**Background**
Builders of large radio-controlled cars and boats, school robot clubs and university labs need a strong standard-size digital servo: a closed unit that turns its shaft to the angle commanded by a pulse signal. We sell from a catalogue, so it must fit trays, horns and receivers that buyers already own. We expect to make 3,000 a year.

**Goals**
- Stall torque 4.9 N m (45 kg cm) at 8.4 V, and 1.6 N m continuously.
- 60 degrees in 0.14 s at 8.4 V without load.
- Commanded travel of 90 degrees each way from centre.
- Play at the horn below 1 degree.
- Survives being held at stall by an obstacle.
- Carries the side pull of a one-sided 20 mm horn at stall.
- Gears and electronics can be reached with hand tools.

**Constraints**
- The body passes a tray opening of 41 x 21.5 mm. The lead leaves at one end and may flex on the way in.
- Four M4 screws on 48 x 10 mm hold it to the tray. At most 34 mm hangs below the tray's top face.
- Output: the common 25-tooth spline, 5.9 mm across, with an M3 horn screw.
- Supply 6 to 8.4 V and at most 8 A, through a three-way JR plug for 0.64 mm pins at 2.54 mm. Pulses of 500 to 2,500 microseconds.
- Mass at most 120 g.
- Dust, wet grass and splashes; no immersion and no published rating.
- Cost to make below 60 dollars, for a catalogue price near 120.
- We are a small motion-products firm with an assembly and test bench, machine tools and 3D printers. Regular suppliers cover sheet metal, castings, plastics, rubber, electronics, gears, springs, heat treatment, plating and standard parts.

## Design

## What 4.9 N m asks for

Torque and speed fix the motor. With a straight torque-speed line, peak output power is a quarter of stall torque times free speed: 4.9 x 7.47 rad/s / 4 = 9.2 W. At 63 % gear efficiency the motor must give 14.5 W.

A bought 17 x 20 mm coreless motor gives 16 W, 32.6 mN m at stall and 19,000 rpm at 8.4 V. A ratio of 253:1 turns that into 75 rpm, or 450 degrees/s, and 32.6 mN m x 253 x 0.63 = 5.2 N m.

The worst loads are:
- Stall: 4.9 N m / 8.5 mm = 576 N at the output wheel's pitch circle.
- One-sided 20 mm horn at stall: 4.9 / 0.02 = 245 N sideways on the spline.
- 1.6 N m held: about 2.1 A through 1.09 ohm, or 5 W of heat in the winding.

## Fitting four gear stages into 41 mm

Four spur stages in a row need 8.4 + 9.3 + 9.3 + 11.25 mm of centres. With the motor's and output wheel's radii that is 55.6 mm, so the train has to fold.

| Choice | Taken | Rejected, and why |
|---|---|---|
| Gear train | Four stages folded between a centre pin and a rear axis | In a row: 55.6 mm against 41 |
| Case material | Aluminium | Nylon: the end stop sees 270 MPa, several times its strength. Zinc: about 40 g of case becomes about 98 g, and the servo passes 120 g |
| Case process | Milling | Die-cast aluminium: 3,000 sets a year must pay for three dies, and the bearing seats still need milling |
| Angle sensor | Potentiometer | Magnetic encoder: a chip and magnet add cost for accuracy that the brief doesn't ask for |
| Case split | Two covers on a middle case with a deck | One cover: gears and electronics can't be reached separately |

The motor stands under the deck at one end, with the potentiometer under the output at the other. The board lies below both. The base is 30.4 mm below the ears' seating faces; a motor 4 mm longer would exceed the 34 mm limit.

## The gear train

| Mesh | Teeth | Module | Face, mm | Driven gear's torque at stall |
|---|---|---|---|---|
| Motor to gear 1 | 9:47 | 0.3 | 1.1 | 0.13 N m |
| Gear 1 to gear 2 | 13:49 | 0.3 | 1.5 | 0.45 N m |
| Gear 2 to gear 3 | 12:50 | 0.3 | 2.9 | 1.7 N m |
| Gear 3 to output | 11:34 | 0.5 | 4.8 | 4.9 N m |

The slow stages have a 25 degree pressure angle for stronger roots. Flank pressure in the last mesh is 190 x 2.29 x sqrt(576 / (4.8 x 5.5) x 1.32), about 2,300 MPa. Case-hardened steel takes about 2,400 statically, so these gears are case-hardened and greased for extreme pressure.

A hob can't cut a pinion right up to a larger wheel. Each compound gear is therefore a pinion whose turned-down teeth press into a broached wheel. The rear axis lies only 0.9 mm from the motor's, so its lower bush stands on a tower above the motor pinion, and wheel 2 is a bell over that tower.

Gears 1 and 3 share a 2.5 mm pin. Its lower bush carries about 350 N, which bends the pin by at most 350 x 6.5 / 1.53, about 1,500 MPa. It is a bought dowel of 60 HRC.

## Holding the output shaft

A 6 x 13 x 3.5 mm ball bearing below and a bronze bush of the same size above stand 15 mm apart, with the wheel near the middle. The tooth force, 576 / cos 25 = 636 N, gives each about 320 N. Ball bearings of this size have a static rating of 345 to 440 N, depending on the maker.

The one-sided horn adds 245 x 20.8 / 15 = 340 N at the top when it pulls the worst way. That makes about 650 N, over 200 N more than any of these ball bearings is rated for, so the bush stands there. It is pressed at 650 / (6 x 3.3) = 33 MPa, against about 40 for greased phosphor bronze that turns slowly. At a friction of 0.1 it takes 650 x 0.1 x 3 mm = 0.2 N m, or 4 % of the torque. The lower bearing, with up to 320 + 95 N, is of the 440 N make and, with 25 N to spare, needs a check for dents after one-sided stalls. The bush's friction and play are to be tested; until then I recommend a two-sided horn or outboard support at full torque.

A lug on the output gear meets the case 5 degrees beyond commanded travel. At stall it presses with 4.9 N m / 7 mm = 700 N on 0.87 x 2.95 mm, or 270 MPa. The aluminium yields near 275, so the controller's limits must normally keep the lug off its stop. Running onto it adds the rotor's momentum, which this sum leaves out. That blow has to be worked out; if the aluminium yields, the track's ends need steel inserts, which aren't in the model yet.

## Keeping splashes out and heat moving

Round-ended spigots leave the corner screws outside the sealed room. A 0.6 mm cord lies in a 0.47 mm rebate at each joint, squeezed by 22 %. The shaft's 1 mm ring has 0.805 mm of room, a squeeze of 19.5 %.

Paste carries the motor's heat into its aluminium seat. A silicone pad takes the bridge transistors' heat to the bottom cover; a second pad lets the cover go on either way round.

## Pieces and processes

| Piece | Material | Process and what it asks |
|---|---|---|
| Top case, middle case, bottom cover | Aluminium 6061-T6 | Milled, anodised; gear-train seats grouped by set-up |
| Output gear | 16MnCr5 | Metal injection moulded, hobbed, case-hardened, ground; nest and hollow open downward |
| Wheels 1 to 3, pinions 1 to 3 | 16MnCr5 | Turned and hobbed, case-hardened; wheels broached; relief at each pinion's shoulder |
| Motor pinion | 42CrMo4 | Turned from heat-treated bar, hobbed |
| Bushes | Phosphor bronze | Turned, reamed |
| Sensor coupler | Acetal | Injection moulded; slot along the mould's opening |
| Grommet | Nitrile rubber | Moulded with a side core |
| Board | FR4 | Four layers, parts reflowed |
| Insulator, thermal pads | PET, silicone | Die-cut |

The motor seat is cut from below and the centre bush's seat from above. The first mesh therefore gets about 0.07 mm of backlash to bear an error between the set-ups.

Motor, potentiometer, bearing, dowel, seals, screws and connectors are bought.

## Wiring and control

The motor's terminals are soldered straight into the board. Three slack wires and a keyed plug join the potentiometer. The flat lead leaves through the grommet, whose collar takes its pull. The controller limits the current and cuts it to 2.1 A after 1.5 s of stall, which returns the winding to about 5 W. Still air carries off only 5 / 1.6² = 2 W, so the controller cuts further, to 1.2 A or 1.6 W, once its thermistor shows the motor hot. Until then 2.1 A can still hold 1.6 N m.

## Building and opening it

1. Press the centre pin and its bush, the rear bush and the lower bearing into the deck.
2. Fit the motor from below and screw it from above; screw in the potentiometer.
3. Fit insulator, board and grommet, solder the motor, and close the bottom cover.
4. Stack gear 1, gear 2, the output gear and gear 3 from above.
5. Lower on the top case with its bushes and seal; tighten its four screws.

Four screws open the gears and four others the board. Taking out the board means unsoldering the motor, and replacing the motor also means lifting out gears.

## Check against the brief

- **Stall torque 4.9 N m:** to be tested. The motor gives it if the gear train is at least 60 % efficient; I expect 70 %, or 67 % with the bush's drag under a one-sided horn. The current limit is then set on the bench.
- **Continuous 1.6 N m:** to be tested on a metal mount or in moving air. Missed in still air, where I estimate 1 N m and the hot motor's 1.2 A holds 1.6 x 1.2 / 2.1 = 0.9 N m; more needs 2.5 times the cooling surface. May it be rated for the first two only?
- **Speed:** to be tested. The motor's free speed gives 60 / 450 = 0.133 s per 60 degrees, which leaves 5 % of the speed, or 1.5 mN m at the motor, for gear drag. A winding of 18,100 rpm would give 0.14 s, with nothing in hand.
- **Travel:** met, 90 degrees each way, with stops at 95.
- **Play below 1 degree:** to be tested; estimated at 0.7, of which the output bush's 0.02 mm of play makes 0.07.
- **Held at stall:** to be tested. Still air carries off 2 W, which the 5 W at 2.1 A would exceed; the hot motor gets 1.2 A and 1.6 W. Current is cut back, but the teeth are near their static limit and there is no clutch, so repeated stalls shorten their life. An obstacle that stops the horn at speed also loads them above 4.9 N m. This stays open: the peak and the number of stalls must be worked out, and the last two meshes widened or a clutch added if the teeth can't bear them.
- **One-sided horn:** to be tested. The upper bush takes the 650 N at 33 MPa, where a ball bearing rated at 440 N at most would miss it; the lower bearing has 25 N to spare.
- **Access:** met for reaching gears and board; taking the board out needs a soldering iron.
- **Tray opening:** met by the 40.5 x 21.1 mm body, against 41 x 21.5 mm. The rubber nose stands out 4 mm and must bend as the servo is tilted in; to be tried.
- **Mounting and depth:** met, 48 x 10 mm and 30.4 mm.
- **Spline and horn screw:** met, 25 teeth, 5.9 mm and M3.
- **Supply, plug and pulses:** met, with 6 to 8.4 V, a JR plug at 2.54 mm and 500 to 2,500 microseconds; the winding draws 8.4 / 1.09 = 7.7 A at stall, and the controller's current limit holds it to that when the motor reverses. The board's copper is laid out for 8 A, as 7 A would fall 0.7 A short.
- **Mass 120 g:** met. The rating is 105 g: the pieces add up to about 100 g and the lead's wires to about 5 g; to be weighed.
- **Splashes and dust:** to be tested.
- **Cost:** not costed; the pieces and assembly must be priced at 3,000 a year against the 60 dollars before release. The case without dies, the potentiometer and the standard bearing serve it.

## Horn pull, stall heat and speed

The model below has the bush, the current cuts and the faster winding that these three need, all still to be tested. It doesn't have 2.5 times the cooling surface, so 1.6 N m in still air is missed. Where that surface could go, clear of the tray opening, has to be worked out unless the lower rating is accepted.

design.py (build123d, millimetres) builds the pieces and their assembly, and ends with product, the parts list, where each made piece names the folder of its shop programs. Its other words: bodies: what moves as one, the first standing still; joins: how the copies of a body hold; joints: a tree, each at 0 in the pose drawn; flexible: thin and springy; couples: gears, screws, belts and cables; cables: drawn only; order: each copy with the way it comes from, and how far; show: about six seconds of the product at work; in_place: wound, tied or threaded where it sits; yearly: how many are made in a year; spec: the ratings, loads, sizes and flows of such a product; drives: what moves each axis. Part 1 of 2:

FILE: design.py
"""Digital servo, 45 kg cm: coreless motor, four steel spur stages, potentiometer, three-part aluminium case."""
from collections import namedtuple
from math import acos, atan2, cos, degrees, hypot, pi, radians, sin, tan

from build123d import *


# Case
CASE_L, CASE_W, CASE_R = 40.2, 20.6, 1.5
BOTTOM_H, MIDDLE_H, TOP_H = 8, 19.3, 12.7
LOWER_SEAM = BOTTOM_H
UPPER_SEAM = LOWER_SEAM + MIDDLE_H
RIB_L, RIB_W, RIB_T = 40.5, 21.1, 1.1
RIB_COUNT, RIB_PITCH, RIB_FIRST = 5, 2.9, 3.3
SCREW_X, SCREW_Y = 17.8, 8
RECESS_R, RECESS_H = 2.8, 2
RECESS_CHAMFER, RECESS_CHAMFER_STOP = 0.25, 1.4
TOP_CHAMFER, BOTTOM_CHAMFER, SEAM_CHAMFER = 0.5, 0.7, 0.1
SCREW_D, SCREW_CLEAR = 2, 2.2
TOP_SCREW_L, TOP_THREAD = 16, 6
BOTTOM_SCREW_L, BOTTOM_THREAD = 10, 5
TAP_RUN_OUT = 1.2

# Ears: standard-size servo mount, four holes of 4.5 on 48 x 10
EAR_L, EAR_Z, EAR_T, EAR_R = 54.6, 3.1, 2.5, 1.5
MOUNT_X, MOUNT_Y, MOUNT_D, MOUNT_SLOT = 24, 5, 4.5, 2.2
EAR_CHAMFER, EAR_CHAMFER_X = 0.2, 22.1

# Plateau and shaft boss
OUTPUT_X = 10
PLATEAU_H, PLATEAU_R, PLATEAU_CHAMFER = 0.9, 8.1, 0.4
PLATEAU_CORNER, PLATEAU_NOSE = (-15.4, 6.2), (-18.6, 3.3)
RAMP_X = -12.5
BOSS_D, BOSS_H, BOSS_CHAMFER = 12.4, 0.9, 0.3
TOP_FULL_H = TOP_H + PLATEAU_H + BOSS_H

# Joints of the case: a round-ended spigot on the middle case, with a seal round it
ROOM_X, ROOM_R = 9.8, 9.2
LIP_R, LIP_INNER_R, LIP_H = ROOM_R - 0.03, 8.6, 2
LOW_LIP_X, LOW_LIP_H = 6.5, 1  # the upper spigot steps down under the output wheel
SEAL_CORD, GLAND_W, GLAND_H = 0.6, 0.75, 0.47
POCKET_R = 8.1
LEAD_IN, SMALL_LEAD_IN = 0.3, 0.15  # the small one on short seats and thin walls, whose mates have the large one

# Gears: involute, of 25 degrees in the two slow stages; the pinions are shifted out and the wheels in
Gear = namedtuple("Gear", "module teeth shift angle backlash", defaults=(20, 0.01))
SHIFT, SLOW_SHIFT, ROOT_ROUND = 0.4, 0.35, 0.3  # in modules
SLOW_ANGLE = 25
WHEEL_1_SHIFT, WHEEL_1_BACKLASH = 0.5, 0.04  # more room in the first mesh, as the motor is seated from the other side of the deck
MOTOR_PINION, WHEEL_1 = Gear(0.3, 9, SHIFT), Gear(0.3, 47, -WHEEL_1_SHIFT, backlash=WHEEL_1_BACKLASH)
PINION_1, WHEEL_2 = Gear(0.3, 13, SHIFT), Gear(0.3, 49, -SHIFT)
PINION_2, WHEEL_3 = Gear(0.3, 12, SLOW_SHIFT, SLOW_ANGLE), Gear(0.3, 50, -SLOW_SHIFT, SLOW_ANGLE)
PINION_3, OUTPUT_WHEEL = Gear(0.5, 11, SLOW_SHIFT, SLOW_ANGLE), Gear(0.5, 34, -SLOW_SHIFT, SLOW_ANGLE)


def pitch_d(gear):
    return gear.module * gear.teeth


def tip_d(gear):
    return gear.module * (gear.teeth + 2 + 2 * gear.shift)


def root_d(gear):
    return gear.module * (gear.teeth - 2.5 + 2 * gear.shift)


def stub_d(pinion):
    """The pinion's teeth are turned down to this where they key into the wheel."""
    return pitch_d(pinion) + pinion.module


def centres(pinion, wheel):
    return (pitch_d(pinion) + pitch_d(wheel)) / 2


CENTRE_X = OUTPUT_X - centres(PINION_3, OUTPUT_WHEEL)
REAR_X = CENTRE_X - centres(PINION_1, WHEEL_2)
MOTOR_X = CENTRE_X - centres(MOTOR_PINION, WHEEL_1)
END_PLAY, GEAR_ROOM, STUB_PRESS = 0.1, 0.25, 0.01
STUB_RELIEF_W, STUB_RELIEF_DEPTH = 0.5, 0.1  # a groove at the stub's shoulder lets the wheel seat on the tooth ends
MOTOR_PINION_L, WHEEL_1_T, WHEEL_2_T, WHEEL_3_T, OUTPUT_WHEEL_T = 2.4, 1.1, 1.5, 2.9, 4.8
PINION_1_L, PINION_3_L = 3.05, OUTPUT_WHEEL_T + GEAR_ROOM + WHEEL_3_T
BELL_D, BELL_BORE, BELL_H, BELL_WEB = 9, 6.8, 6.5, 2.1

# Gears 1 and 3 run on the centre pin, which is pressed into the deck's bush; pinion 2 is solid and runs on journals of its own
Bush = namedtuple("Bush", "seat bore flange")
CENTRE_PIN_D, CENTRE_PIN_L = 2.5, 16  # h6 dowel
PIN_PLAY, PIN_PRESS, JOURNAL_PLAY = 0.01, 0.01, 0.02  # in the bushes
BUSH_CLOSURE = 0.01  # a bush's bore closes by this as it is pressed in
PINION_BORE = CENTRE_PIN_D + 0.025  # too small to grind, so it keeps play for what hardening moves it
CENTRE_BUSH, TOP_BUSH = Bush(3.5, CENTRE_PIN_D - PIN_PRESS, 4.5), Bush(3.5, CENTRE_PIN_D + PIN_PLAY + BUSH_CLOSURE, 4.5)
REAR_BUSH = Bush(3, 2, 3.8)
REAR_JOURNAL_D, REAR_JOURNAL_L = REAR_BUSH.bore - BUSH_CLOSURE - JOURNAL_PLAY, 2.2
BUSH_PRESS, BUSH_L, FLANGE_T = 0.02, 1.6, 0.2
BUSH_SEAT_H, BUSH_RELIEF_H, REAM_STOCK = 2.2, 0.9, 0.2
SPOT_FACE_D, SPOT_FACE_H = 5, 0.1  # keeps the upper rear bush off the teeth of wheel 3

# Bottom cover, board and motor
FLOOR_T, WELL_X, WELL_R, WELL_TOP = 0.8, 8.8, 8.6, 2.6
BOARD_R, BOARD_T, UNDER_BOARD, OVER_BOARD = 8.4, 0.8, 1.4, 0.3
POST_X, POST_Y, POST_D, POST_THREAD = -1, 6.2, 3.4, 4  # the board is screwed to two posts of the middle case
INSULATOR_D, INSULATOR_T, INSULATOR_HOLE = 17, 0.1, 3
PAD_L, PAD_W, PAD_R, PAD_T = 9, 8, 1, 1  # two pads: either way round, the cover has one under the bridge, squeezed to 0.6
MOTOR_D, MOTOR_L, MOTOR_SEAT = 17, 20, 17.1
PILOT_D, PILOT_H, PILOT_SEAT, PILOT_SEAT_H = 6, 0.8, 6.04, 1
MOTOR_SHAFT_D, MOTOR_SHAFT_L, KNURL_D = 1.5, 3.6, 1.58  # the crests of the straight knurl cut into the pinion's drilled bore
CUP_D, CUP_L, CUP_WALL, CUP_Z, CUP_GAP = 14.6, 13.5, 0.7, -17, 0.2
MOTOR_THREAD_R, MOTOR_THREAD_L = 5.5, 3  # three threads, of which two are used
TERMINAL_Y, TERMINAL_D, TERMINAL_L = 5.8, 0.8, 1.8
SMALL_SCREW_D, SMALL_SCREW_CLEAR, SMALL_SCREW_L = 1.6, 1.8, 4
LEAD_PAD_X, LEAD_PAD_PITCH, LEAD_HOLE = 12, 2.2, 1.1

# Socket and plug of the potentiometer's wires: JST SH, three ways at 1.0
SOCKET_X, SOCKET_Y, SOCKET_PITCH = 10, 5.1, 1
SOCKET_L, SOCKET_W, SOCKET_H, MATED_H = 5, 2.9, 4.25, 6.3
NIB_L, NIB_W, NIB_H, NIB_PRESS, KEY_W = 4, 1.7, 3, 0.02, 0.4
LOOP_X, LOOP_DROP = 9.6, 2

# Deck of the middle case
DECK_T, BAY_DECK_T = 1.9, 5
BAY_FROM, BAY_TO, BAY_R = 0.8, 17.4, 2.6
TOWER_D, TOWER_ROOM, PINION_ROOM_D, PINION_ROOM_H = 6.2, 0.15, 4, 2
POT_W, POT_H, POT_LUG_T, POT_LUG_X, POT_LUG_Y = 9.6, 5, 1, -5.8, 6  # both lugs lie on one side
POT_PILOT_D, POT_PILOT_H, POT_SEAT, POT_SHAFT_D = 8.5, 1.2, 8.53, 3
POT_TAG_Y, POT_TAG_PITCH, POT_TAG_L = -4.5, 2, 2.5
BLADE_W, BLADE_T, BLADE_L = 2.5, 1.57, 2.7

# Output gear and shaft, between a bearing in the deck and a bush of the same size in the top case
Bearing = namedtuple("Bearing", "bore outside width inner_ring_d outer_ring_bore")
BEARING = Bearing(6, 13, 3.5, 7.9, 11.2)  # 618/6
JOURNAL_D, BEARING_SEAT, RELIEF_H = 5.99, 12.99, 0.1  # g6 and M6
OUTPUT_BUSH_D, OUTPUT_BUSH_BORE = BEARING_SEAT + BUSH_PRESS, JOURNAL_D + JOURNAL_PLAY + BUSH_CLOSURE
HUB_D, SHOULDER_D, SHOULDER_FILLET = 7.6, 6.6, 0.2
HOLLOW_BORE, HOLLOW_D, HOLLOW_H, CORE_D, CORE_H = 8.2, 12.2, 2.4, 2.4, 11.5  # the moulding is cored from below
LUG_W, LUG_R, TRACK_R, TRACK_CORNER = 3.2, 7.65, 8.4, 0.75  # the stop lug meets the ends of its track flat
TRAVEL, STOP_ANGLE = 90, 95
SHAFT_SEAL_CORD, SHAFT_GLAND_D, SHAFT_GLAND_H, SHAFT_CLEAR = 1, 7.6, 1.2, 6.2
GLAND_LEAD_ANGLE, GLAND_LEAD_L, GLAND_ROUND = 20, 0.5, 0.2  # the shaft seal's lead-in, with rounded edges as in ISO 3601-2
GLAND_MOUTH_D = SHAFT_GLAND_D + 2 * GLAND_LEAD_L * tan(radians(GLAND_LEAD_ANGLE))
SPLINE_TEETH, SPLINE_D, SPLINE_ROOT_D, SPLINE_LAND = 25, 5.9, 5.22, 0.1  # 25T servo spline with 90 degree grooves, tapped M3
SPLINE_L, SPLINE_CHAMFER, SPLINE_FILLET, SPLINE_ABOVE_BOSS = 5.2, 0.6, 0.1, 4.9
HORN_THREAD_D, HORN_SINK_D = 3, 4.2
HORN_THREAD_L = 6.5

# Sensor coupler: its root is pressed into a nest in the output gear, and its two jaws spring onto the blade
NEST_W, NEST_L, NEST_H, NEST_CORNER = 3, 3.8, 7.6, 0.5
COUPLER_L, COUPLER_PRESS = 7.4, 0.08
JAW_L, JAW_W, JAW_T, JAW_SLOT = 4.4, 2.5, 0.85, 1.7
JAW_GRIP, JAW_GRIP_L, JAW_MOUTH = 1.41, 1.2, 0.4

# Heights above the base, from the board up
BOARD_Z = FLOOR_T + UNDER_BOARD
BOARD_TOP = BOARD_Z + BOARD_T
MOTOR_FACE = BOARD_TOP + OVER_BOARD + MOTOR_L
DECK_Z = MOTOR_FACE + DECK_T
POT_Z = DECK_Z - BAY_DECK_T
OUTPUT_Z = DECK_Z - BEARING.width
GEAR_1_Z = DECK_Z + FLANGE_T
GEAR_2_Z = GEAR_1_Z + WHEEL_1_T + GEAR_ROOM
PINION_2_Z = GEAR_2_Z + BELL_H - BELL_WEB
TOWER_Z = PINION_2_Z - FLANGE_T
GEAR_3_Z = GEAR_1_Z + PINION_1_L
ROOM_Z = GEAR_3_Z + OUTPUT_WHEEL_T + 0.3
CEILING_Z = GEAR_3_Z + PINION_3_L + END_PLAY + FLANGE_T
PINION_2_L = CEILING_Z + SPOT_FACE_H - FLANGE_T - END_PLAY - PINION_2_Z
SPLINE_TOP = UPPER_SEAM + TOP_FULL_H + SPLINE_ABOVE_BOSS

# Grommet, lead, plug (JR type, three sockets at 2.54) and label
NECK_W, GROMMET_H, NOSE_L, NOSE_W, NOSE_TIP_W = 6, 3.2, 4, 7, 6.2
BEAD_L, BEAD_H = 1, 0.25
COLLAR_W, COLLAR_T, NECK_SQUEEZE, NECK_CHAMFER, CHANNEL_WAIST = 7.6, 1, 0.4, 0.5, 0.6
WIRE_D, SENSOR_WIRE_D = 1.4, 0.8
LEAD_Z = LOWER_SEAM + GROMMET_H / 2
HANK_AT, HANK_ANGLE, HANK_HALF, HANK_R, HANK_PITCH, HANK_LAPS = (55, 4.5, 11.5), 13, 18, 4.3, 1.5, 3
TIE_W, TIE_T = 3.5, 0.8
PLUG_L, PLUG_W, PLUG_H, PLUG_PITCH, PLUG_X = 14, 7.9, 2.7, 2.54, 100
CONTACT_W, CONTACT_L, CONTACT_PIN = 1.6, 11.5, 0.7
LABEL_D, LABEL_T, LABEL_Z = 6.5, 0.08, 7.6

UP = (Align.CENTER, Align.CENTER, Align.MIN)
DOWN = (Align.CENTER, Align.CENTER, Align.MAX)
CORNERS = [(i * SCREW_X, j * SCREW_Y) for i, j in ((-1, -1), (1, -1), (1, 1), (-1, 1))]
MOUNTS = [(i * MOUNT_X, j * MOUNT_Y) for i, j in ((-1, -1), (1, -1), (1, 1), (-1, 1))]
POT_SCREWS = [(OUTPUT_X + POT_LUG_X, j * POT_LUG_Y) for j in (-1, 1)]
POSTS = [(POST_X, j * POST_Y) for j in (-1, 1)]
PLATEAU_TANGENT = degrees(atan2(PLATEAU_CORNER[1], PLATEAU_CORNER[0] - OUTPUT_X) - acos(PLATEAU_R / hypot(PLATEAU_CORNER[0] - OUTPUT_X, PLATEAU_CORNER[1])))


def polar(radius, angle):
    return radius * cos(radians(angle)), radius * sin(radians(angle))


MOTOR_THREADS = [polar(MOTOR_THREAD_R, angle) for angle in (0, -120, 120)]
MOTOR_SCREWS = [(MOTOR_X + x, y) for x, y in MOTOR_THREADS[1:]]


def level(z):
    return Plane.XY.offset(z)


def round_ended(radius, half=ROOM_X):
    """The outline of the spigots and of all that follows them."""
    with BuildSketch() as outline:
        SlotCenterToCenter(2 * half, 2 * radius)
    return outline.sketch


def corner_recesses():
    """Room for the four screw heads, open to the side and the end."""
    with BuildSketch() as recesses:
        with Locations(*[(x + RECESS_R * x / SCREW_X, y + RECESS_R * y / SCREW_Y) for x, y in CORNERS]):
            RectangleRounded(4 * RECESS_R, 4 * RECESS_R, RECESS_R)
    return recesses.sketch


def recess_chamfers(z, way):
    """What the chamfer takes off the outer edge of the recess floors at z; way is 1 where they face up."""
    with BuildPart() as rim:
        with BuildSketch(level(z)):
            RectangleRounded(CASE_L, CASE_W, CASE_R)
        extrude(amount=-way)
        chamfer(rim.edges().filter_by_position(Axis.Z, z - 0.01, z + 0.01), RECESS_CHAMFER)
    reach = 2 * (RECESS_R - RECESS_CHAMFER_STOP)
    with BuildPart() as waste:
        with BuildSketch(level(z)):
            with Locations(*[(x + reach / 2 * x / SCREW_X, y + reach / 2 * y / SCREW_Y) for x, y in CORNERS]):
                Rectangle(2 * reach, 2 * reach)
        extrude(amount=-way * 2 * RECESS_CHAMFER)
        add(rim.part, mode=Mode.SUBTRACT)
    return waste.part


def half_tooth(gear, radius):
    """Half the angle that a tooth covers at this radius."""
    pressure = radians(gear.angle)
    base = pitch_d(gear) / 2 * cos(pressure)
    roll = acos(min(base / radius, 1))
    thickness = gear.module * (pi / 2 + 2 * gear.shift * tan(pressure)) - gear.backlash
    return degrees(thickness / pitch_d(gear) + tan(pressure) - pressure - tan(roll) + roll)


def teeth(gear, outside=None, inside=None):
    """The outline of a spur gear with round roots, its first tooth on +x; outside and inside replace its tip and root diameters."""
    root, tip, pitch = (inside or root_d(gear)) / 2, (outside or tip_d(gear)) / 2, 360 / gear.teeth
    foot = root + ROOT_ROUND * gear.module
    flank = [(r, half_tooth(gear, r)) for r in (foot + (tip - foot) * k / 5 for k in range(6))]
    with BuildSketch() as outline:
        with BuildLine():
            for middle in (k * pitch for k in range(gear.teeth)):
                for side in (-1, 1):
                    Spline(*[polar(r, middle + side * a) for r, a in flank])
                ThreePointArc(*[polar(tip, middle + side * flank[-1][1]) for side in (-1, 0, 1)])
                ThreePointArc(polar(foot, middle + flank[0][1]), polar(root, middle + pitch / 2), polar(foot, middle + pitch - flank[0][1]))
        make_face()
    return outline.sketch


def keyed_hole(pinion):
    """The broached hole of a wheel: the pinion's stubbed teeth, a little tight all round."""
    return teeth(pinion._replace(backlash=pinion.backlash + STUB_PRESS), stub_d(pinion) - STUB_PRESS, root_d(pinion) - STUB_PRESS)


def spline_outline():
    """The serration: a narrow land at each tip, and between them a vee with a round root."""
    pitch, land = 360 / SPLINE_TEETH, degrees(SPLINE_LAND / SPLINE_D)
    tooth = ((SPLINE_D, -land), (SPLINE_D, land), (SPLINE_ROOT_D, pitch / 2))
    with BuildSketch() as outline:
        Polygon(*[polar(diameter / 2, k * pitch + angle) for k in range(SPLINE_TEETH) for diameter, angle in tooth], align=None)
        fillet(outline.vertices().sort_by_distance((0, 0, 0))[:SPLINE_TEETH], SPLINE_FILLET)
    return outline.sketch


def meshed(angle, gear, mate, toward):
    """The angle at which mate, lying in the direction toward, meshes with gear."""
    return (toward + 180 - (angle - toward) * gear.teeth / mate.teeth + 180 / mate.teeth) % 360


def plateau_outline():
    with BuildSketch() as outline:
        with BuildLine():
            x, y = polar(PLATEAU_R, PLATEAU_TANGENT)
            side = [(OUTPUT_X + x, y), PLATEAU_CORNER, PLATEAU_NOSE]
            Polyline(*side, *[(x, -y) for x, y in reversed(side)])
            ThreePointArc(side[0], (OUTPUT_X + PLATEAU_R, 0), (side[0][0], -side[0][1]))
        make_face()
    return outline.sketch


def bay_outline():
    """The room beside the motor, for potentiometer, capacitor and wires."""
    with BuildSketch() as bay:
        add(round_ended(LIP_INNER_R))
        with Locations((BAY_FROM, 0)):
            Rectangle(BAY_TO - BAY_FROM, CASE_W, align=(Align.MIN, Align.CENTER), mode=Mode.INTERSECT)
        fillet(bay.vertices().group_by(Axis.X)[0] + bay.vertices().group_by(Axis.X)[-1], BAY_R)
    return bay.sketch


def stop_track():
    """What the stop lug sweeps, about the output's axis."""
    apex, (x, y) = -LUG_W / 2 / sin(radians(STOP_ANGLE)), polar(2 * TRACK_R, STOP_ANGLE)
    with BuildSketch() as track:
        Circle(TRACK_R)
        Polygon((apex, 0), (apex + x, y), (-2 * TRACK_R, 0), (apex + x, -y), align=None, mode=Mode.SUBTRACT)
        fillet(track.vertices().group_by(Axis.X)[0], TRACK_CORNER)
    return track.sketch


def bush_seat(bush):
    """A reamed seat below z = 0, with its lead-in and the reamer's relief."""
    with BuildPart() as seat:
        Cone(bush.seat / 2, bush.seat / 2 + SMALL_LEAD_IN, SMALL_LEAD_IN, align=DOWN)
        Cylinder(bush.seat / 2, BUSH_SEAT_H, align=DOWN)
        Cylinder((bush.seat - REAM_STOCK) / 2, BUSH_SEAT_H + BUSH_RELIEF_H, align=DOWN)
    return seat.part


def shaft_gland():
    """The room over the output bush, above z = 0: a relief, then the seal's lead-in and gland."""
    relief, mouth, wall = BEARING.outer_ring_bore / 2, GLAND_MOUTH_D / 2, SHAFT_GLAND_D / 2
    with BuildPart() as gland:
        with BuildSketch(Plane.XZ) as section:
            Polygon((0, 0), (relief, 0), (relief, RELIEF_H), (mouth, RELIEF_H), (wall, RELIEF_H + GLAND_LEAD_L), (wall, SHAFT_GLAND_H), (0, SHAFT_GLAND_H), align=None)
            fillet(section.vertices().filter_by_position(Axis.X, wall - 0.01, mouth + 0.01), GLAND_ROUND)
        revolve(axis=Axis.Z)
    return gland.part


def make_top_case():
    room, ceiling = ROOM_Z - UPPER_SEAM, CEILING_Z - UPPER_SEAM
    with BuildPart() as ears:
        with BuildSketch(level(EAR_Z)):
            RectangleRounded(EAR_L, CASE_W, EAR_R)
            with Locations(*MOUNTS):
                Circle(MOUNT_D / 2, mode=Mode.SUBTRACT)
            with Locations(*[(x + MOUNT_D / 2 * x / MOUNT_X, y) for x, y in MOUNTS]):
                Rectangle(MOUNT_D, MOUNT_SLOT, mode=Mode.SUBTRACT)
        extrude(amount=EAR_T)
        chamfer(ears.edges().group_by(Axis.Z)[0] + ears.edges().group_by(Axis.Z)[-1], EAR_CHAMFER)
        # the side chamfers stop short of the case
        with Locations(*[(0, j * (CASE_W - 1) / 2, EAR_Z) for j in (-1, 1)]):
            Box(2 * EAR_CHAMFER_X, 1, EAR_T, align=UP)
    with BuildPart() as plateau:
        with BuildSketch(level(TOP_H)):
            add(plateau_outline())
        extrude(amount=PLATEAU_H)
        chamfer([e for e in plateau.edges().group_by(Axis.Z)[-1] if e.center().X > PLATEAU_CORNER[0]], PLATEAU_CHAMFER)
        with BuildSketch(Plane.XZ):
            Polygon((PLATEAU_NOSE[0], TOP_H), (RAMP_X, TOP_H + PLATEAU_H), (RAMP_X, TOP_FULL_H), (PLATEAU_NOSE[0], TOP_FULL_H), align=None)
        extrude(amount=CASE_W / 2, both=True, mode=Mode.SUBTRACT)
    with BuildPart() as case:
        with BuildSketch():
            RectangleRounded(CASE_L, CASE_W, CASE_R)
        extrude(amount=TOP_H)
        chamfer(case.edges().group_by(Axis.Z)[-1], TOP_CHAMFER)
        chamfer(case.edges().group_by(Axis.Z)[0], SEAM_CHAMFER)
        add(ears.part)
        add(plateau.part)
        with Locations((OUTPUT_X, 0, TOP_H + PLATEAU_H)):
            Cylinder(BOSS_D / 2, BOSS_H, align=UP)
        chamfer(case.edges().group_by(Axis.Z)[-1], BOSS_CHAMFER)
        # screw recesses and holes
        with BuildSketch(level(TOP_H - RECESS_H)):
            add(corner_recesses())
        extrude(amount=RECESS_H, mode=Mode.SUBTRACT)
        add(recess_chamfers(TOP_H - RECESS_H, 1), mode=Mode.SUBTRACT)
        with Locations(*CORNERS):
            Cylinder(SCREW_CLEAR / 2, TOP_H, align=UP, mode=Mode.SUBTRACT)
        # gear room with the seal's rebate
        with BuildSketch():
            add(round_ended(ROOM_R))
        extrude(amount=room, mode=Mode.SUBTRACT)
        with BuildSketch():
            add(round_ended(ROOM_R + GLAND_W))
        extrude(amount=GLAND_H, mode=Mode.SUBTRACT)
        # pocket for wheel 3 and pinion 2, the output bush's way in and the track of the stop lug
        with BuildSketch(level(room)):
            SlotCenterPoint(((CENTRE_X - ROOM_X) / 2, 0), (CENTRE_X, 0), 2 * POCKET_R)
            with Locations((OUTPUT_X, 0)):
                Circle(BEARING.outside / 2 + LEAD_IN)
                add(stop_track())
        extrude(amount=ceiling - room, mode=Mode.SUBTRACT)
        # seat of the output bush, shaft hole, relief and seal gland with its lead-in
        with Locations((OUTPUT_X, 0, ceiling)):
            Cone(BEARING_SEAT / 2 + LEAD_IN, BEARING_SEAT / 2, LEAD_IN, align=UP, mode=Mode.SUBTRACT)
            Cylinder(BEARING_SEAT / 2, BEARING.width, align=UP, mode=Mode.SUBTRACT)
            Cylinder(SHAFT_CLEAR / 2, TOP_H, align=UP, mode=Mode.SUBTRACT)
        with Locations((OUTPUT_X, 0, ceiling + BEARING.width)):
            add(shaft_gland(), mode=Mode.SUBTRACT)
        # bush seats
        with Locations((REAR_X, 0, ceiling)):
            Cylinder(SPOT_FACE_D / 2, SPOT_FACE_H, align=UP, mode=Mode.SUBTRACT)
        for bush, x, z in ((TOP_BUSH, CENTRE_X, ceiling), (REAR_BUSH, REAR_X, ceiling + SPOT_FACE_H)):
            with Locations((x, 0, z)):
                add(bush_seat(bush), rotation=(180, 0, 0), mode=Mode.SUBTRACT)
    return case.part


def make_middle_case():
    deck, face, tower, bay = (z - LOWER_SEAM for z in (DECK_Z, MOTOR_FACE, TOWER_Z, POT_Z))
    with BuildPart() as pillar:
        # tower of the rear bush, cut back for wheel 1
        with Locations((REAR_X, 0, deck)):
            Cylinder(TOWER_D / 2, tower - deck, align=UP)
        with Locations((CENTRE_X, 0, deck)):
            Cylinder(tip_d(WHEEL_1) / 2 + TOWER_ROOM, tower - deck, align=UP, mode=Mode.SUBTRACT)
    with BuildPart() as case:
        with BuildSketch(level(-LIP_H)):
            add(round_ended(LIP_R))
        extrude(amount=MIDDLE_H + 2 * LIP_H)
        chamfer(case.edges().group_by(Axis.Z)[0] + case.edges().group_by(Axis.Z)[-1], LEAD_IN)
        with Locations((LOW_LIP_X, 0, MIDDLE_H + LOW_LIP_H)):
            Box(CASE_L, CASE_W, LIP_H, align=(Align.MIN, Align.CENTER, Align.MIN), mode=Mode.SUBTRACT)
        with BuildSketch():
            RectangleRounded(CASE_L, CASE_W, CASE_R)
        extrude(amount=MIDDLE_H)
        with BuildSketch(*[level(RIB_FIRST + k * RIB_PITCH) for k in range(RIB_COUNT)]):
            RectangleRounded(RIB_L, RIB_W, CASE_R)
        extrude(amount=RIB_T)
        # gear deck
        with BuildSketch(level(deck)):
            add(round_ended(LIP_INNER_R))
        extrude(amount=MIDDLE_H, mode=Mode.SUBTRACT)
        add(pillar.part)
        # posts of the board
        with Locations(*[(x, y, BOARD_TOP - LOWER_SEAM) for x, y in POSTS]):
            Cylinder(POST_D / 2, LOWER_SEAM - BOARD_TOP, align=UP)
            Cylinder(SMALL_SCREW_D / 2, POST_THREAD, align=UP, mode=Mode.SUBTRACT)
        # motor seat, pilot seat and the pinion's room, which opens toward wheel 1
        with Locations((MOTOR_X, 0, -LIP_H)):
            Cone(MOTOR_SEAT / 2 + SMALL_LEAD_IN, MOTOR_SEAT / 2, SMALL_LEAD_IN, align=UP, mode=Mode.SUBTRACT)
            Cylinder(MOTOR_SEAT / 2, LIP_H + face, align=UP, mode=Mode.SUBTRACT)
        with Locations((MOTOR_X, 0, face)):
            Cone(PILOT_SEAT / 2 + LEAD_IN, PILOT_SEAT / 2, LEAD_IN, align=UP, mode=Mode.SUBTRACT)
            Cylinder(PILOT_SEAT / 2, PILOT_SEAT_H, align=UP, mode=Mode.SUBTRACT)
            Cylinder(PINION_ROOM_D / 2, DECK_T + PINION_ROOM_H, align=UP, mode=Mode.SUBTRACT)
        with Locations(*[(x, y, face) for x, y in MOTOR_SCREWS]):
            Cylinder(SMALL_SCREW_CLEAR / 2, DECK_T, align=UP, mode=Mode.SUBTRACT)
        # bay with the potentiometer's seat and threads
        with BuildSketch(level(-LIP_H)):
            add(bay_outline())
        extrude(amount=LIP_H + bay, mode=Mode.SUBTRACT)
        with Locations((OUTPUT_X, 0, bay)):
            Cone(POT_SEAT / 2 + LEAD_IN, POT_SEAT / 2, LEAD_IN, align=UP, mode=Mode.SUBTRACT)
            Cylinder(POT_SEAT / 2, BAY_DECK_T, align=UP, mode=Mode.SUBTRACT)
        with Locations(*[(x, y, deck) for x, y in POT_SCREWS]):
            Cylinder(SMALL_SCREW_D / 2, BAY_DECK_T, align=DOWN, mode=Mode.SUBTRACT)
        # seats of the lower bearing and of the bushes
        with Locations((OUTPUT_X, 0, deck)):
            Cone(BEARING_SEAT / 2, BEARING_SEAT / 2 + LEAD_IN, LEAD_IN, align=DOWN, mode=Mode.SUBTRACT)
            Cylinder(BEARING_SEAT / 2, BEARING.width, align=DOWN, mode=Mode.SUBTRACT)
        for bush, x, z in ((CENTRE_BUSH, CENTRE_X, deck), (REAR_BUSH, REAR_X, tower)):
            with Locations((x, 0, z)):
                add(bush_seat(bush), mode=Mode.SUBTRACT)
        # notch for the grommet
        with Locations((CASE_L / 2, 0, -LIP_H)):
            Box(2 * (CASE_L / 2 - BAY_TO + COLLAR_T), NECK_W, LIP_H + GROMMET_H, align=UP, mode=Mode.SUBTRACT)
        # threads of the case screws
        with Locations(*CORNERS):
            Cylinder(SCREW_D / 2, BOTTOM_THREAD, align=UP, mode=Mode.SUBTRACT)
        with Locations(*[(x, y, MIDDLE_H) for x, y in CORNERS]):
            Cylinder(SCREW_D / 2, TOP_THREAD, align=DOWN, mode=Mode.SUBTRACT)
    return case.part


def make_bottom_cover():
    with BuildPart() as cover:
        with BuildSketch():
            RectangleRounded(CASE_L, CASE_W, CASE_R)
        extrude(amount=BOTTOM_H)
        chamfer(cover.edges().group_by(Axis.Z)[-1], SEAM_CHAMFER)
        with BuildSketch():
            add(corner_recesses())
        extrude(amount=RECESS_H, mode=Mode.SUBTRACT)
        chamfer(cover.edges().group_by(Axis.Z)[0], BOTTOM_CHAMFER)
        add(recess_chamfers(RECESS_H, -1), mode=Mode.SUBTRACT)
        with Locations(*CORNERS):
            Cylinder(SCREW_CLEAR / 2, BOTTOM_H, align=UP, mode=Mode.SUBTRACT)
        # well for the board, room for motor and spigot, and rebate for the seal
        for radius, half, z in ((WELL_R, WELL_X, FLOOR_T), (ROOM_R, ROOM_X, WELL_TOP), (ROOM_R + GLAND_W, ROOM_X, BOTTOM_H - GLAND_H)):
            with BuildSketch(level(z)):
                add(round_ended(radius, half))
            extrude(amount=BOTTOM_H, mode=Mode.SUBTRACT)
    return cover.part


def make_output_gear():
    wheel, shoulder, top = GEAR_3_Z - OUTPUT_Z, CEILING_Z - END_PLAY - OUTPUT_Z, SPLINE_TOP - OUTPUT_Z
    wheel_top = wheel + OUTPUT_WHEEL_T
    with BuildPart() as spline:
        with BuildSketch(level(top - SPLINE_L)):
            add(spline_outline())
        extrude(amount=SPLINE_L)
        with BuildSketch(Plane.XZ):
            Polygon((SPLINE_D / 2 - SPLINE_CHAMFER, top), (SPLINE_D / 2 + SPLINE_CHAMFER, top - 2 * SPLINE_CHAMFER), (SPLINE_D / 2 + SPLINE_CHAMFER, top), align=None)
        revolve(axis=Axis.Z, mode=Mode.SUBTRACT)
    with BuildPart() as gear:
        # journals, hub, wheel and shoulder
        Cylinder(JOURNAL_D / 2, top - SPLINE_L, align=UP)
        chamfer(gear.edges().sort_by(Axis.Z)[0], LEAD_IN)
        with Locations((0, 0, BEARING.width)):
            Cylinder(HUB_D / 2, wheel - BEARING.width, align=UP)
            Cylinder(SHOULDER_D / 2, shoulder - BEARING.width, align=UP)
        with BuildSketch(level(wheel)):
            add(teeth(OUTPUT_WHEEL))
        extrude(amount=OUTPUT_WHEEL_T)
        # stop lug
        with BuildSketch(level(wheel_top)):
            Rectangle(LUG_R, LUG_W, align=(Align.MIN, Align.CENTER))
            Circle(LUG_R, mode=Mode.INTERSECT)
        extrude(amount=shoulder - RELIEF_H - wheel_top)
        roots = gear.edges().filter_by_position(Axis.Z, wheel_top - 0.01, wheel_top + 0.01)
        fillet([e for e in roots if hypot(e.center().X, e.center().Y) < LUG_R - 1], SHOULDER_FILLET)
        # spline, with the thread for the horn screw
        add(spline.part)
        with Locations((0, 0, top)):
            CounterSinkHole(HORN_THREAD_D / 2, HORN_SINK_D / 2, HORN_THREAD_L, 90)
        # nest of the sensor coupler with its lead-in, core hole and the hollow of the wheel
        with BuildSketch():
            RectangleRounded(NEST_W, NEST_L, NEST_CORNER)
        extrude(amount=NEST_H, mode=Mode.SUBTRACT)
        chamfer(gear.faces().sort_by(Axis.Z)[0].inner_wires()[0].edges(), LEAD_IN)
        Cylinder(CORE_D / 2, CORE_H, align=UP, mode=Mode.SUBTRACT)
        with BuildSketch(level(wheel)):
            Circle(HOLLOW_D / 2)
            Circle(HOLLOW_BORE / 2, mode=Mode.SUBTRACT)
        extrude(amount=HOLLOW_H, taper=3, mode=Mode.SUBTRACT)
    return gear.part


def make_sensor_coupler():
    """The jaws point down, and are drawn as moulded, closer than the blade."""
    back, slot, grip = JAW_SLOT / 2 + JAW_T, JAW_SLOT / 2, JAW_GRIP / 2
    with BuildPart() as coupler:
        with BuildSketch(level(JAW_L)):
            RectangleRounded(NEST_W + COUPLER_PRESS, NEST_L + COUPLER_PRESS, NEST_CORNER + COUPLER_PRESS / 2)
        extrude(amount=COUPLER_L - JAW_L)
        chamfer(coupler.edges().group_by(Axis.Z)[-1], LEAD_IN)
        with BuildSketch(Plane.YZ):
            Polygon((back, 0), (back, JAW_L), (slot, JAW_L), (slot, JAW_GRIP_L + JAW_MOUTH), (grip, JAW_GRIP_L), (grip, JAW_MOUTH), (grip + JAW_MOUTH, 0), align=None)
            mirror(about=Plane.YZ)
        extrude(amount=JAW_W / 2, both=True)
    return coupler.part


def hole_lead_in(pinion):
    """The countersink of a wheel's keyed hole, below z = 0."""
    with BuildPart() as sink:
        Cone(root_d(pinion) / 2 - LEAD_IN, root_d(pinion) / 2 + LEAD_IN, 2 * LEAD_IN, align=DOWN)
    return sink.part


def plain_wheel(wheel, pinion, thickness):
    with BuildPart() as part:
        with BuildSketch():
            add(teeth(wheel))
            add(keyed_hole(pinion), mode=Mode.SUBTRACT)
        extrude(amount=thickness)
        with Locations((0, 0, thickness)):
            add(hole_lead_in(pinion), mode=Mode.SUBTRACT)
    return part.part


def stubbed_pinion(pinion, length, stub):
    """Full teeth above, stubbed teeth over the height of the wheel below, relieved at the shoulder."""
    with BuildPart() as part:
        with BuildSketch():
            add(teeth(pinion))
        extrude(amount=length)
        with BuildSketch(Plane.XZ):
            r, tip, edge = stub_d(pinion) / 2, tip_d(pinion) / 2, SMALL_LEAD_IN
            Polygon((r - LEAD_IN, 0), (2 * tip, 0), (2 * tip, stub), (r, stub), (r, LEAD_IN), align=None)
            Polygon((tip - edge, length), (tip + edge, length - 2 * edge), (tip + edge, length), align=None)
            with Locations((r - STUB_RELIEF_DEPTH, stub)):
                Rectangle(tip, STUB_RELIEF_W, align=(Align.MIN, Align.MAX))
        revolve(axis=Axis.Z, mode=Mode.SUBTRACT)
    return part.part


def bored_pinion(pinion, length, stub):
    with BuildPart() as part:
        add(stubbed_pinion(pinion, length, stub))
        Hole(PINION_BORE / 2)
    return part.part


def make_wheel_1():
    return plain_wheel(WHEEL_1, PINION_1, WHEEL_1_T)


def make_wheel_2():
    """A bell that covers the tower; pinion 2 stands in its crown."""
    with BuildPart() as wheel:
        with BuildSketch():
            add(teeth(WHEEL_2))
        extrude(amount=WHEEL_2_T)
        Cylinder(BELL_D / 2, BELL_H, align=UP)
        chamfer(wheel.edges().group_by(Axis.Z)[-1], LEAD_IN)
        Cylinder(BELL_BORE / 2, BELL_H - BELL_WEB, align=UP, mode=Mode.SUBTRACT)
        with BuildSketch():
            add(keyed_hole(PINION_2))
        extrude(amount=BELL_H, mode=Mode.SUBTRACT)
        with Locations((0, 0, BELL_H)):
            add(hole_lead_in(PINION_2), mode=Mode.SUBTRACT)
    return wheel.part


def make_wheel_3():
    return plain_wheel(WHEEL_3, PINION_3, WHEEL_3_T)


def make_pinion_1():
    return bored_pinion(PINION_1, PINION_1_L, WHEEL_1_T)


def make_pinion_2():
    with BuildPart() as pinion:
        with Locations((0, 0, -REAR_JOURNAL_L)):
            Cylinder(REAR_JOURNAL_D / 2, PINION_2_L + 2 * REAR_JOURNAL_L, align=UP)
        chamfer(pinion.edges().filter_by(GeomType.CIRCLE), LEAD_IN)
        add(stubbed_pinion(PINION_2, PINION_2_L, BELL_WEB))
    return pinion.part


def make_pinion_3():
    return bored_pinion(PINION_3, PINION_3_L, WHEEL_3_T)


def make_motor_pinion():
    with BuildPart() as pinion:
        with BuildSketch():
            add(teeth(MOTOR_PINION))
        extrude(amount=MOTOR_PINION_L)
        Hole(MOTOR_SHAFT_D / 2)
        Cone(MOTOR_SHAFT_D / 2 + SMALL_LEAD_IN, MOTOR_SHAFT_D / 2, SMALL_LEAD_IN, align=UP, mode=Mode.SUBTRACT)
    return pinion.part


def flanged_bush(size):
    """The flange lies above z = 0 and is the gear's thrust face."""
    with BuildPart() as bush:
        Cylinder((size.seat + BUSH_PRESS) / 2, BUSH_L, align=DOWN)
        chamfer(bush.edges().sort_by(Axis.Z)[0], LEAD_IN)
        Cylinder(size.flange / 2, FLANGE_T, align=UP)
        with Locations((0, 0, FLANGE_T)):
            CounterSinkHole(size.bore / 2, size.bore / 2 + SMALL_LEAD_IN, None, 90)
    return bush.part


def make_centre_bush():
    return flanged_bush(CENTRE_BUSH)


def make_top_bush():
    return flanged_bush(TOP_BUSH)


def make_rear_bush():
    return flanged_bush(REAR_BUSH)


def make_output_bush():
    """Stands where a ball bearing would be too weak for the pull of a one-sided horn."""
    with BuildPart() as bush:
        Cylinder(OUTPUT_BUSH_D / 2, BEARING.width, align=UP)
        Hole(OUTPUT_BUSH_BORE / 2)
        chamfer(bush.edges().filter_by(GeomType.CIRCLE), 0.1)
    return bush.part


def board_holes():
    """Places and diameters of the holes for motor, lead and screws."""
    return ([((MOTOR_X, j * TERMINAL_Y), LEAD_HOLE) for j in (-1, 1)]
            + [((LEAD_PAD_X, j * LEAD_PAD_PITCH), LEAD_HOLE) for j in (-1, 0, 1)]
            + [(place, SMALL_SCREW_CLEAR) for place in POSTS])


def make_control_board():
    with BuildPart() as board:
        with BuildSketch():
            add(round_ended(BOARD_R, WELL_X))
            for place, diameter in board_holes():
                with Locations(place):
                    Circle(diameter / 2, mode=Mode.SUBTRACT)
        extrude(amount=BOARD_T)
    return board.part


def plug_nib(shrink=0):
    """The part of the sensor plug that enters its socket, below z = 0; two keys run along one side."""
    with BuildPart() as nib:
        with BuildSketch():
            Rectangle(NIB_L - shrink, NIB_W - shrink)
            with Locations(*[(i * (NIB_L - KEY_W - shrink) / 2, NIB_W / 2 - shrink) for i in (-1, 1)]):
                Rectangle(KEY_W, KEY_W)
        extrude(amount=-NIB_H)
    return nib.part


def make_sensor_socket():
    # Its contacts and solder tails are not drawn
    with BuildPart() as socket:
        Box(SOCKET_L, SOCKET_W, SOCKET_H, align=UP)
        with Locations((0, 0, SOCKET_H)):
            add(plug_nib(NIB_PRESS), mode=Mode.SUBTRACT)
        chamfer(socket.faces().sort_by(Axis.Z)[-1].inner_wires()[0].edges(), SMALL_LEAD_IN)
    return socket.part


def make_sensor_plug():
    with BuildPart() as plug:
        Box(SOCKET_L, SOCKET_W, MATED_H - SOCKET_H, align=UP)
        add(plug_nib())
    return plug.part

def make_insulator():
    with BuildPart() as insulator:
        with BuildSketch():
            Circle(INSULATOR_D / 2)
            with Locations(*[(0, j * (TERMINAL_Y + INSULATOR_HOLE / 2)) for j in (-1, 1)]):
                SlotCenterToCenter(INSULATOR_HOLE, INSULATOR_HOLE, rotation=90, mode=Mode.SUBTRACT)
        extrude(amount=INSULATOR_T)
    return insulator.part


def make_thermal_pad():
    with BuildPart() as pad:
        with BuildSketch():
            RectangleRounded(PAD_L, PAD_W, PAD_R)
        extrude(amount=PAD_T)
    return pad.part


def grommet_body():
    """Collar, neck and nose along x, as moulded; the origin is where the lead crosses the case's end face."""
    collar, neck_w, neck_h = BAY_TO - CASE_L / 2, NECK_W + NECK_SQUEEZE, GROMMET_H + NECK_SQUEEZE
    with BuildPart() as bead:
        with BuildSketch(Plane.YZ.offset(NOSE_L)):
            RectangleRounded(NOSE_TIP_W + 2 * BEAD_H, GROMMET_H + 2 * BEAD_H, 1.2 + BEAD_H)
        extrude(amount=-BEAD_L)
        fillet(bead.edges().group_by(Axis.X)[-1], BEAD_L / 3)
    with BuildPart() as body:
        with BuildSketch(Plane.YZ):
            RectangleRounded(NOSE_W, GROMMET_H, 0.6)
        with BuildSketch(Plane.YZ.offset(NOSE_L - BEAD_L)):
            RectangleRounded(NOSE_TIP_W, GROMMET_H, 1.2)
        loft()
        add(bead.part)
        # notch and bottom cover squeeze the neck onto the lead, its underside flush with the joint; the collar takes the lead's pull
        with BuildSketch(Plane.YZ) as neck:
            with Locations((0, NECK_SQUEEZE / 2)):
                Rectangle(neck_w, neck_h)
            chamfer(neck.vertices().group_by(Axis.Y)[-1], NECK_CHAMFER)
        extrude(amount=collar)
        with BuildSketch(Plane.YZ.offset(collar)):
            with Locations((0, NECK_SQUEEZE / 2)):
                Rectangle(COLLAR_W, neck_h)
        extrude(amount=-COLLAR_T)
        # the tongue fills the gap in the spigot and backs the case seal there
        with BuildSketch(level(-GROMMET_H / 2)):
            with Locations((collar, 0)):
                Rectangle(-collar, neck_w, align=(Align.MIN, Align.CENTER))
            with Locations((ROOM_X - CASE_L / 2, 0)):
                Circle(LIP_R, mode=Mode.INTERSECT)
        extrude(amount=-LIP_H)
    return body.part


def lead_channel(length):
    """The section of the flat lead: three wires, joined side by side."""
    with BuildPart() as channel:
        with BuildSketch(Plane.YZ):
            Rectangle(2 * WIRE_D, CHANNEL_WAIST)
            with GridLocations(WIRE_D, 0, 3, 1):
                Circle(WIRE_D / 2)
        extrude(amount=length, both=True)
    return channel.part


def make_grommet():
    with BuildPart() as grommet:
        add(grommet_body())
        add(lead_channel(2 * NOSE_L), mode=Mode.SUBTRACT)
    return grommet.part


def winding_cup(gap=0):
    """The ironless winding on its commutator disc; with gap, the room that it turns in, between magnet and can."""
    with BuildPart() as cup:
        with Locations((0, 0, CUP_Z - gap)):
            Cylinder(CUP_D / 2 + gap, CUP_L + 2 * gap, align=UP)
        with Locations((0, 0, CUP_Z + CUP_WALL + gap)):
            Cylinder(CUP_D / 2 - CUP_WALL - gap, CUP_L, align=UP, mode=Mode.SUBTRACT)
    return cup.part


def make_motor():
    with BuildPart() as motor:
        Cylinder(MOTOR_D / 2, MOTOR_L, align=DOWN)
        chamfer(motor.edges().filter_by(GeomType.CIRCLE), LEAD_IN)
        Cylinder(PILOT_D / 2, PILOT_H, align=UP)
        chamfer(motor.edges().sort_by(Axis.Z)[-1], SMALL_LEAD_IN)
        with Locations((0, 0, PILOT_H)):
            Cylinder(MOTOR_SHAFT_D / 2 + 0.02, MOTOR_L, align=DOWN, mode=Mode.SUBTRACT)
        add(winding_cup(CUP_GAP), mode=Mode.SUBTRACT)
        with Locations(*MOTOR_THREADS):
            Cylinder(SMALL_SCREW_D / 2, MOTOR_THREAD_L, align=DOWN, mode=Mode.SUBTRACT)
        with Locations(*[(0, j * TERMINAL_Y, -MOTOR_L) for j in (-1, 1)]):
            Cylinder(TERMINAL_D / 2, TERMINAL_L, align=DOWN)
    return motor.part


def make_motor_rotor():
    # The knurl on the shaft's end is drawn plain, at the size of its crests
    with BuildPart() as rotor:
        with Locations((0, 0, MOTOR_SHAFT_L)):
            Cylinder(MOTOR_SHAFT_D / 2, MOTOR_SHAFT_L + MOTOR_L - PILOT_H, align=DOWN)
            Cylinder(KNURL_D / 2, MOTOR_PINION_L, align=DOWN)
        chamfer(rotor.edges().sort_by(Axis.Z)[-1], LEAD_IN)
        add(winding_cup())
    return rotor.part


def make_potentiometer():
    with BuildPart() as pot:
        with BuildSketch():
            RectangleRounded(POT_W, POT_W, 1)
        extrude(amount=-POT_H)
        with BuildSketch():
            with Locations((POT_LUG_X, 0)):
                SlotCenterToCenter(2 * POT_LUG_Y, 2 * SMALL_SCREW_CLEAR, rotation=90)
            with Locations(*[(POT_LUG_X, j * POT_LUG_Y) for j in (-1, 1)]):
                Circle(SMALL_SCREW_CLEAR / 2, mode=Mode.SUBTRACT)
        extrude(amount=-POT_LUG_T)
        Cylinder(POT_PILOT_D / 2, POT_PILOT_H, align=UP)
        chamfer(pot.edges().sort_by(Axis.Z)[-1], SMALL_LEAD_IN)
        with Locations((0, 0, POT_PILOT_H)):
            Cylinder(POT_SHAFT_D / 2 + 0.02, POT_PILOT_H + POT_H - 1, align=DOWN, mode=Mode.SUBTRACT)
        with Locations(*[(i * POT_TAG_PITCH, POT_TAG_Y, -POT_H) for i in (-1, 0, 1)]):
            Box(1, 0.3, POT_TAG_L, align=DOWN)
    return pot.part


def make_potentiometer_shaft():
    blade = POT_PILOT_H + END_PLAY
    with BuildPart() as shaft:
        with Locations((0, 0, 1 - POT_H)):
            Cylinder(POT_SHAFT_D / 2, POT_H - 1 + blade + BLADE_L, align=UP)
        with BuildSketch(level(blade)):
            Circle(POT_SHAFT_D)
            Rectangle(BLADE_W, BLADE_T, mode=Mode.SUBTRACT)
        extrude(amount=BLADE_L, mode=Mode.SUBTRACT)
        chamfer(shaft.edges().group_by(Axis.Z)[-1], LEAD_IN)
    return shaft.part


def bearing_ring(bore, outside):
    with BuildPart() as ring:
        Cylinder(outside / 2, BEARING.width, align=UP)
        Hole(bore / 2)
        chamfer([e for e in ring.edges().filter_by(GeomType.CIRCLE) if round(2 * e.radius, 2) in (BEARING.bore, BEARING.outside)], 0.1)
    return ring.part


def make_bearing_inner_ring():
    return bearing_ring(BEARING.bore, BEARING.inner_ring_d)


def make_bearing_outer_ring():
    """With what runs between the rings, which lies a little below their faces."""
    with BuildPart() as ring:
        add(bearing_ring(BEARING.outer_ring_bore, BEARING.outside))
        with BuildSketch(level(0.15)):
            Circle(BEARING.outer_ring_bore / 2)
            Circle(BEARING.inner_ring_d / 2 + 0.01, mode=Mode.SUBTRACT)
        extrude(amount=BEARING.width - 0.3)
    return ring.part


def make_centre_pin():
    with BuildPart() as pin:
        Cylinder(CENTRE_PIN_D / 2, CENTRE_PIN_L, align=UP)
        chamfer(pin.edges().filter_by(GeomType.CIRCLE), LEAD_IN)
    return pin.part


def cap_screw(length, knurls=0):
    """ISO 4762 M2."""
    head_d, head_h, key, socket = 3.8, 2, 1.5, 1.1
    with BuildPart() as screw:
        Cylinder(head_d / 2, head_h, align=UP)
        chamfer(screw.edges().sort_by(Axis.Z)[-1], 0.25)
        if knurls:
            with BuildSketch():
                with PolarLocations(head_d / 2, knurls):
                    Rectangle(0.14, 0.14, rotation=45)
            extrude(amount=head_h, mode=Mode.SUBTRACT)
        with BuildSketch(level(head_h)):
            RegularPolygon(key / 2, 6, major_radius=False)
        extrude(amount=-socket, mode=Mode.SUBTRACT)
        with Locations((0, 0, head_h)):
            Cone(key / 2 - 0.05, key / 2 + 0.25, 0.2, align=DOWN, mode=Mode.SUBTRACT)
        Cylinder(SCREW_D / 2, length, align=DOWN)
        chamfer(screw.edges().sort_by(Axis.Z)[0], 0.24)
    return screw.part


def make_top_screw():
    return cap_screw(TOP_SCREW_L, knurls=32)


def make_bottom_screw():
    return cap_screw(BOTTOM_SCREW_L)


def make_small_screw():
    """ISO 7045 M1.6."""
    head_d, head_h = 3.2, 1.3
    with BuildPart() as screw:
        Cylinder(head_d / 2, head_h, align=UP)
        fillet(screw.edges().sort_by(Axis.Z)[-1], 0.7)
        with BuildSketch(level(head_h)):
            Rectangle(1.7, 0.4)
            Rectangle(0.4, 1.7)
        extrude(amount=-0.8, mode=Mode.SUBTRACT)
        Cylinder(SMALL_SCREW_D / 2, SMALL_SCREW_L, align=DOWN)
        chamfer(screw.edges().sort_by(Axis.Z)[0], 0.19)
    return screw.part


def make_case_seal():
    """Stretched round the spigot."""
    radius = LIP_R + SEAL_CORD / 2
    with BuildPart() as seal:
        with BuildSketch(Plane.YZ):
            with Locations((radius, 0)):
                Circle(SEAL_CORD / 2)
        sweep(path=round_ended(radius).wire())
    return seal.part


def make_shaft_seal():
    with BuildPart() as seal:
        Torus((JOURNAL_D + SHAFT_GLAND_D) / 4, SHAFT_SEAL_CORD / 2)
    return seal.part


def make_plug_housing():
    """The wires enter at x = 0; each contact latches behind a tongue in the top."""
    ways = [j * PLUG_PITCH for j in (-1, 0, 1)]
    with BuildPart() as housing:
        Box(PLUG_L, PLUG_W, PLUG_H, align=(Align.MIN, Align.CENTER, Align.MIN))
        chamfer(housing.edges().filter_by(Axis.X).group_by(Axis.Z)[0], 0.6)  # the key
        with Locations(*[(0, y, PLUG_H / 2) for y in ways]):
            Box(2 * (PLUG_L - 1), CONTACT_W + 0.1, CONTACT_W + 0.1, mode=Mode.SUBTRACT)
            Box(2 * PLUG_L, 1, 1, mode=Mode.SUBTRACT)
        with BuildSketch(level(PLUG_H)):
            with Locations(*[(6.5, y) for y in ways]):
                Rectangle(5, CONTACT_W + 0.1)
            with Locations(*[(5.7, y) for y in ways]):
                Rectangle(3.4, CONTACT_W - 0.5, mode=Mode.SUBTRACT)
        extrude(amount=-PLUG_H / 2, mode=Mode.SUBTRACT)
    return housing.part


def make_plug_contact():
    with BuildPart() as contact:
        Box(CONTACT_L, CONTACT_W, CONTACT_W, align=(Align.MIN, Align.CENTER, Align.CENTER))
        with Locations((CONTACT_L, 0, 0)):
            Box(CONTACT_L, CONTACT_PIN, CONTACT_PIN, mode=Mode.SUBTRACT)
        with Locations((6.7, 0, CONTACT_W / 2)):
            Box(1.4, CONTACT_W - 0.2, 0.3, align=UP)  # the barb
    return contact.part


def make_tie():
    width, height = (2 * HANK_LAPS + 1) * HANK_PITCH, 3 * WIRE_D + 0.2
    with BuildPart() as tie:
        with BuildSketch(Plane.YZ):
            RectangleRounded(width + 2 * TIE_T, height + 2 * TIE_T, 0.7 + TIE_T)
            RectangleRounded(width, height, 0.7, mode=Mode.SUBTRACT)
        extrude(amount=TIE_W / 2, both=True)
        with Locations((0, -width / 2 - TIE_T, 0)):
            Cylinder(TIE_W / 3, TIE_T, rotation=(90, 0, 0), align=UP)  # the twisted ends
    return tie.part


def make_label():
    with BuildPart() as label:
        Cylinder(LABEL_D / 2, LABEL_T, align=UP)
    return label.part


GEAR_3_ANGLE = meshed(0, OUTPUT_WHEEL, PINION_3, 180)
GEAR_2_ANGLE = meshed(GEAR_3_ANGLE, WHEEL_3, PINION_2, 180)
GEAR_1_ANGLE = meshed(GEAR_2_ANGLE, WHEEL_2, PINION_1, 0)
MOTOR_ANGLE = meshed(GEAR_1_ANGLE, WHEEL_1, MOTOR_PINION, 180)
HANK = Location(HANK_AT, (0, 0, HANK_ANGLE))
PLUG = HANK * Location((PLUG_X - HANK_AT[0], 0, -HANK_AT[2]))
OVER = Rot(180, 0, 0)


def lead_wire(way):
    """One of the lead's three wires, from its pad through grommet and hank to its contact; way is -1, 0 or 1."""
    def on(place, x, y, z, heading):
        return ["case", list((place * Pos(x, y, z)).position), list((place * Pos(*heading)).position - place.position)]

    y, z, out, back = way * WIRE_D, -way * WIRE_D, (1, 0, 0), (-1, 0, 0)
    points = [["case", [LEAD_PAD_X, way * LEAD_PAD_PITCH, BOARD_TOP], [0, 0, 1]],
              ["case", [BAY_TO - COLLAR_T, y, LEAD_Z], out],
              ["case", [CASE_L / 2 + NOSE_L, y, LEAD_Z], out],
              on(HANK, -HANK_HALF, -HANK_R + y / 2, z - 4.5, (1, -0.2, 0))]
    for lap in range(HANK_LAPS, 0, -1):
        bulge, waist = HANK_R + (lap - 1) * HANK_PITCH, lap * HANK_PITCH
        points += [on(HANK, 0, -waist, z, out), on(HANK, HANK_HALF, -bulge, z, out), on(HANK, HANK_HALF + bulge, 0, z, (0, 1, 0)),
                   on(HANK, HANK_HALF, bulge, z, back), on(HANK, 0, waist, z, back), on(HANK, -HANK_HALF, bulge, z, back),
                   on(HANK, -HANK_HALF - bulge, 0, z, (0, -1, 0)), on(HANK, -HANK_HALF, -bulge, z, out)]
    return points + [on(HANK, 0, 0, z, out), on(HANK, HANK_HALF + HANK_R, y, -5, (1, 0, -0.4)),
                     on(PLUG, 0, way * PLUG_PITCH, PLUG_H / 2, out), on(PLUG, PLUG_L - 1 - CONTACT_L, way * PLUG_PITCH, PLUG_H / 2, out)]


def sensor_wire(way):
    """From the plug over a hump and through a dip to its tag: slack enough to plug in with the board outside the case."""
    plug, bend = BOARD_TOP + MATED_H, (SOCKET_Y - POT_TAG_Y) / 4
    x, dip, up, down, across = LOOP_X + way * SOCKET_PITCH, plug - LOOP_DROP, [0, 0, 1], [0, 0, -1], [0, -1, 0]
    return [["case", [SOCKET_X + way * SOCKET_PITCH, SOCKET_Y, plug], up],
            ["case", [SOCKET_X + way * SOCKET_PITCH, SOCKET_Y - bend, plug + bend], across],
            ["case", [x, SOCKET_Y - 2 * bend, dip], down],
            ["case", [x, POT_TAG_Y + bend, dip - bend], across],
            ["case", [OUTPUT_X + way * POT_TAG_PITCH, POT_TAG_Y, POT_Z - POT_H - POT_TAG_L], up]]


if __name__ == "__main__":
    rear_bush, small_screw, case_seal = make_rear_bush(), make_small_screw(), make_case_seal()
    top_screw, bottom_screw, contact = make_top_screw(), make_bottom_screw(), make_plug_contact()
    inner_ring, outer_ring, pad = make_bearing_inner_ring(), make_bearing_outer_ring(), make_thermal_pad()
    gear_1 = Location((CENTRE_X, 0, GEAR_1_Z), (0, 0, GEAR_1_ANGLE))
    gear_2 = Location((REAR_X, 0, GEAR_2_Z), (0, 0, GEAR_2_ANGLE))
    gear_3 = Location((CENTRE_X, 0, GEAR_3_Z + PINION_3_L), (0, 0, GEAR_3_ANGLE)) * OVER
    assembly = Compound(children=[
        Location((0, 0, LOWER_SEAM)) * make_middle_case(),  # Middle case-1
        Location((0, 0, UPPER_SEAM)) * make_top_case(),  # Top case-1
        Location((0, 0, 0)) * make_bottom_cover(),  # Bottom cover-1
        Location((OUTPUT_X, 0, OUTPUT_Z)) * make_output_gear(),  # Output gear-1
        Location((OUTPUT_X, 0, OUTPUT_Z + NEST_H - COUPLER_L)) * make_sensor_coupler(),  # Sensor coupler-1
        gear_3 * make_wheel_3(),  # Third wheel-1
        gear_3 * make_pinion_3(),  # Third pinion-1
        gear_2 * make_wheel_2(),  # Second wheel-1
        gear_2 * Location((0, 0, BELL_H - BELL_WEB)) * make_pinion_2(),  # Second pinion-1
        gear_1 * make_wheel_1(),  # First wheel-1
        gear_1 * make_pinion_1(),  # First pinion-1
        Location((MOTOR_X, 0, MOTOR_FACE + MOTOR_SHAFT_L - MOTOR_PINION_L), (0, 0, MOTOR_ANGLE)) * make_motor_pinion(),  # Motor pinion-1
        Location((MOTOR_X, 0, MOTOR_FACE)) * make_motor(),  # Motor-1
        Location((MOTOR_X, 0, MOTOR_FACE)) * make_motor_rotor(),  # Motor rotor-1
        Location((CENTRE_X, 0, DECK_Z - BUSH_L)) * make_centre_pin(),  # Centre pin-1
        Location((CENTRE_X, 0, DECK_Z)) * make_centre_bush(),  # Centre bush-1
        Location((CENTRE_X, 0, CEILING_Z)) * OVER * make_top_bush(),  # Top bush-1
        Location((REAR_X, 0, CEILING_Z + SPOT_FACE_H)) * OVER * rear_bush,  # Rear bush-1
        Location((REAR_X, 0, TOWER_Z)) * rear_bush,  # Rear bush-2
        Location((OUTPUT_X, 0, OUTPUT_Z)) * inner_ring,  # Lower bearing inner ring-1
        Location((OUTPUT_X, 0, OUTPUT_Z)) * outer_ring,  # Lower bearing outer ring-1
        Location((OUTPUT_X, 0, CEILING_Z)) * make_output_bush(),  # Output bush-1
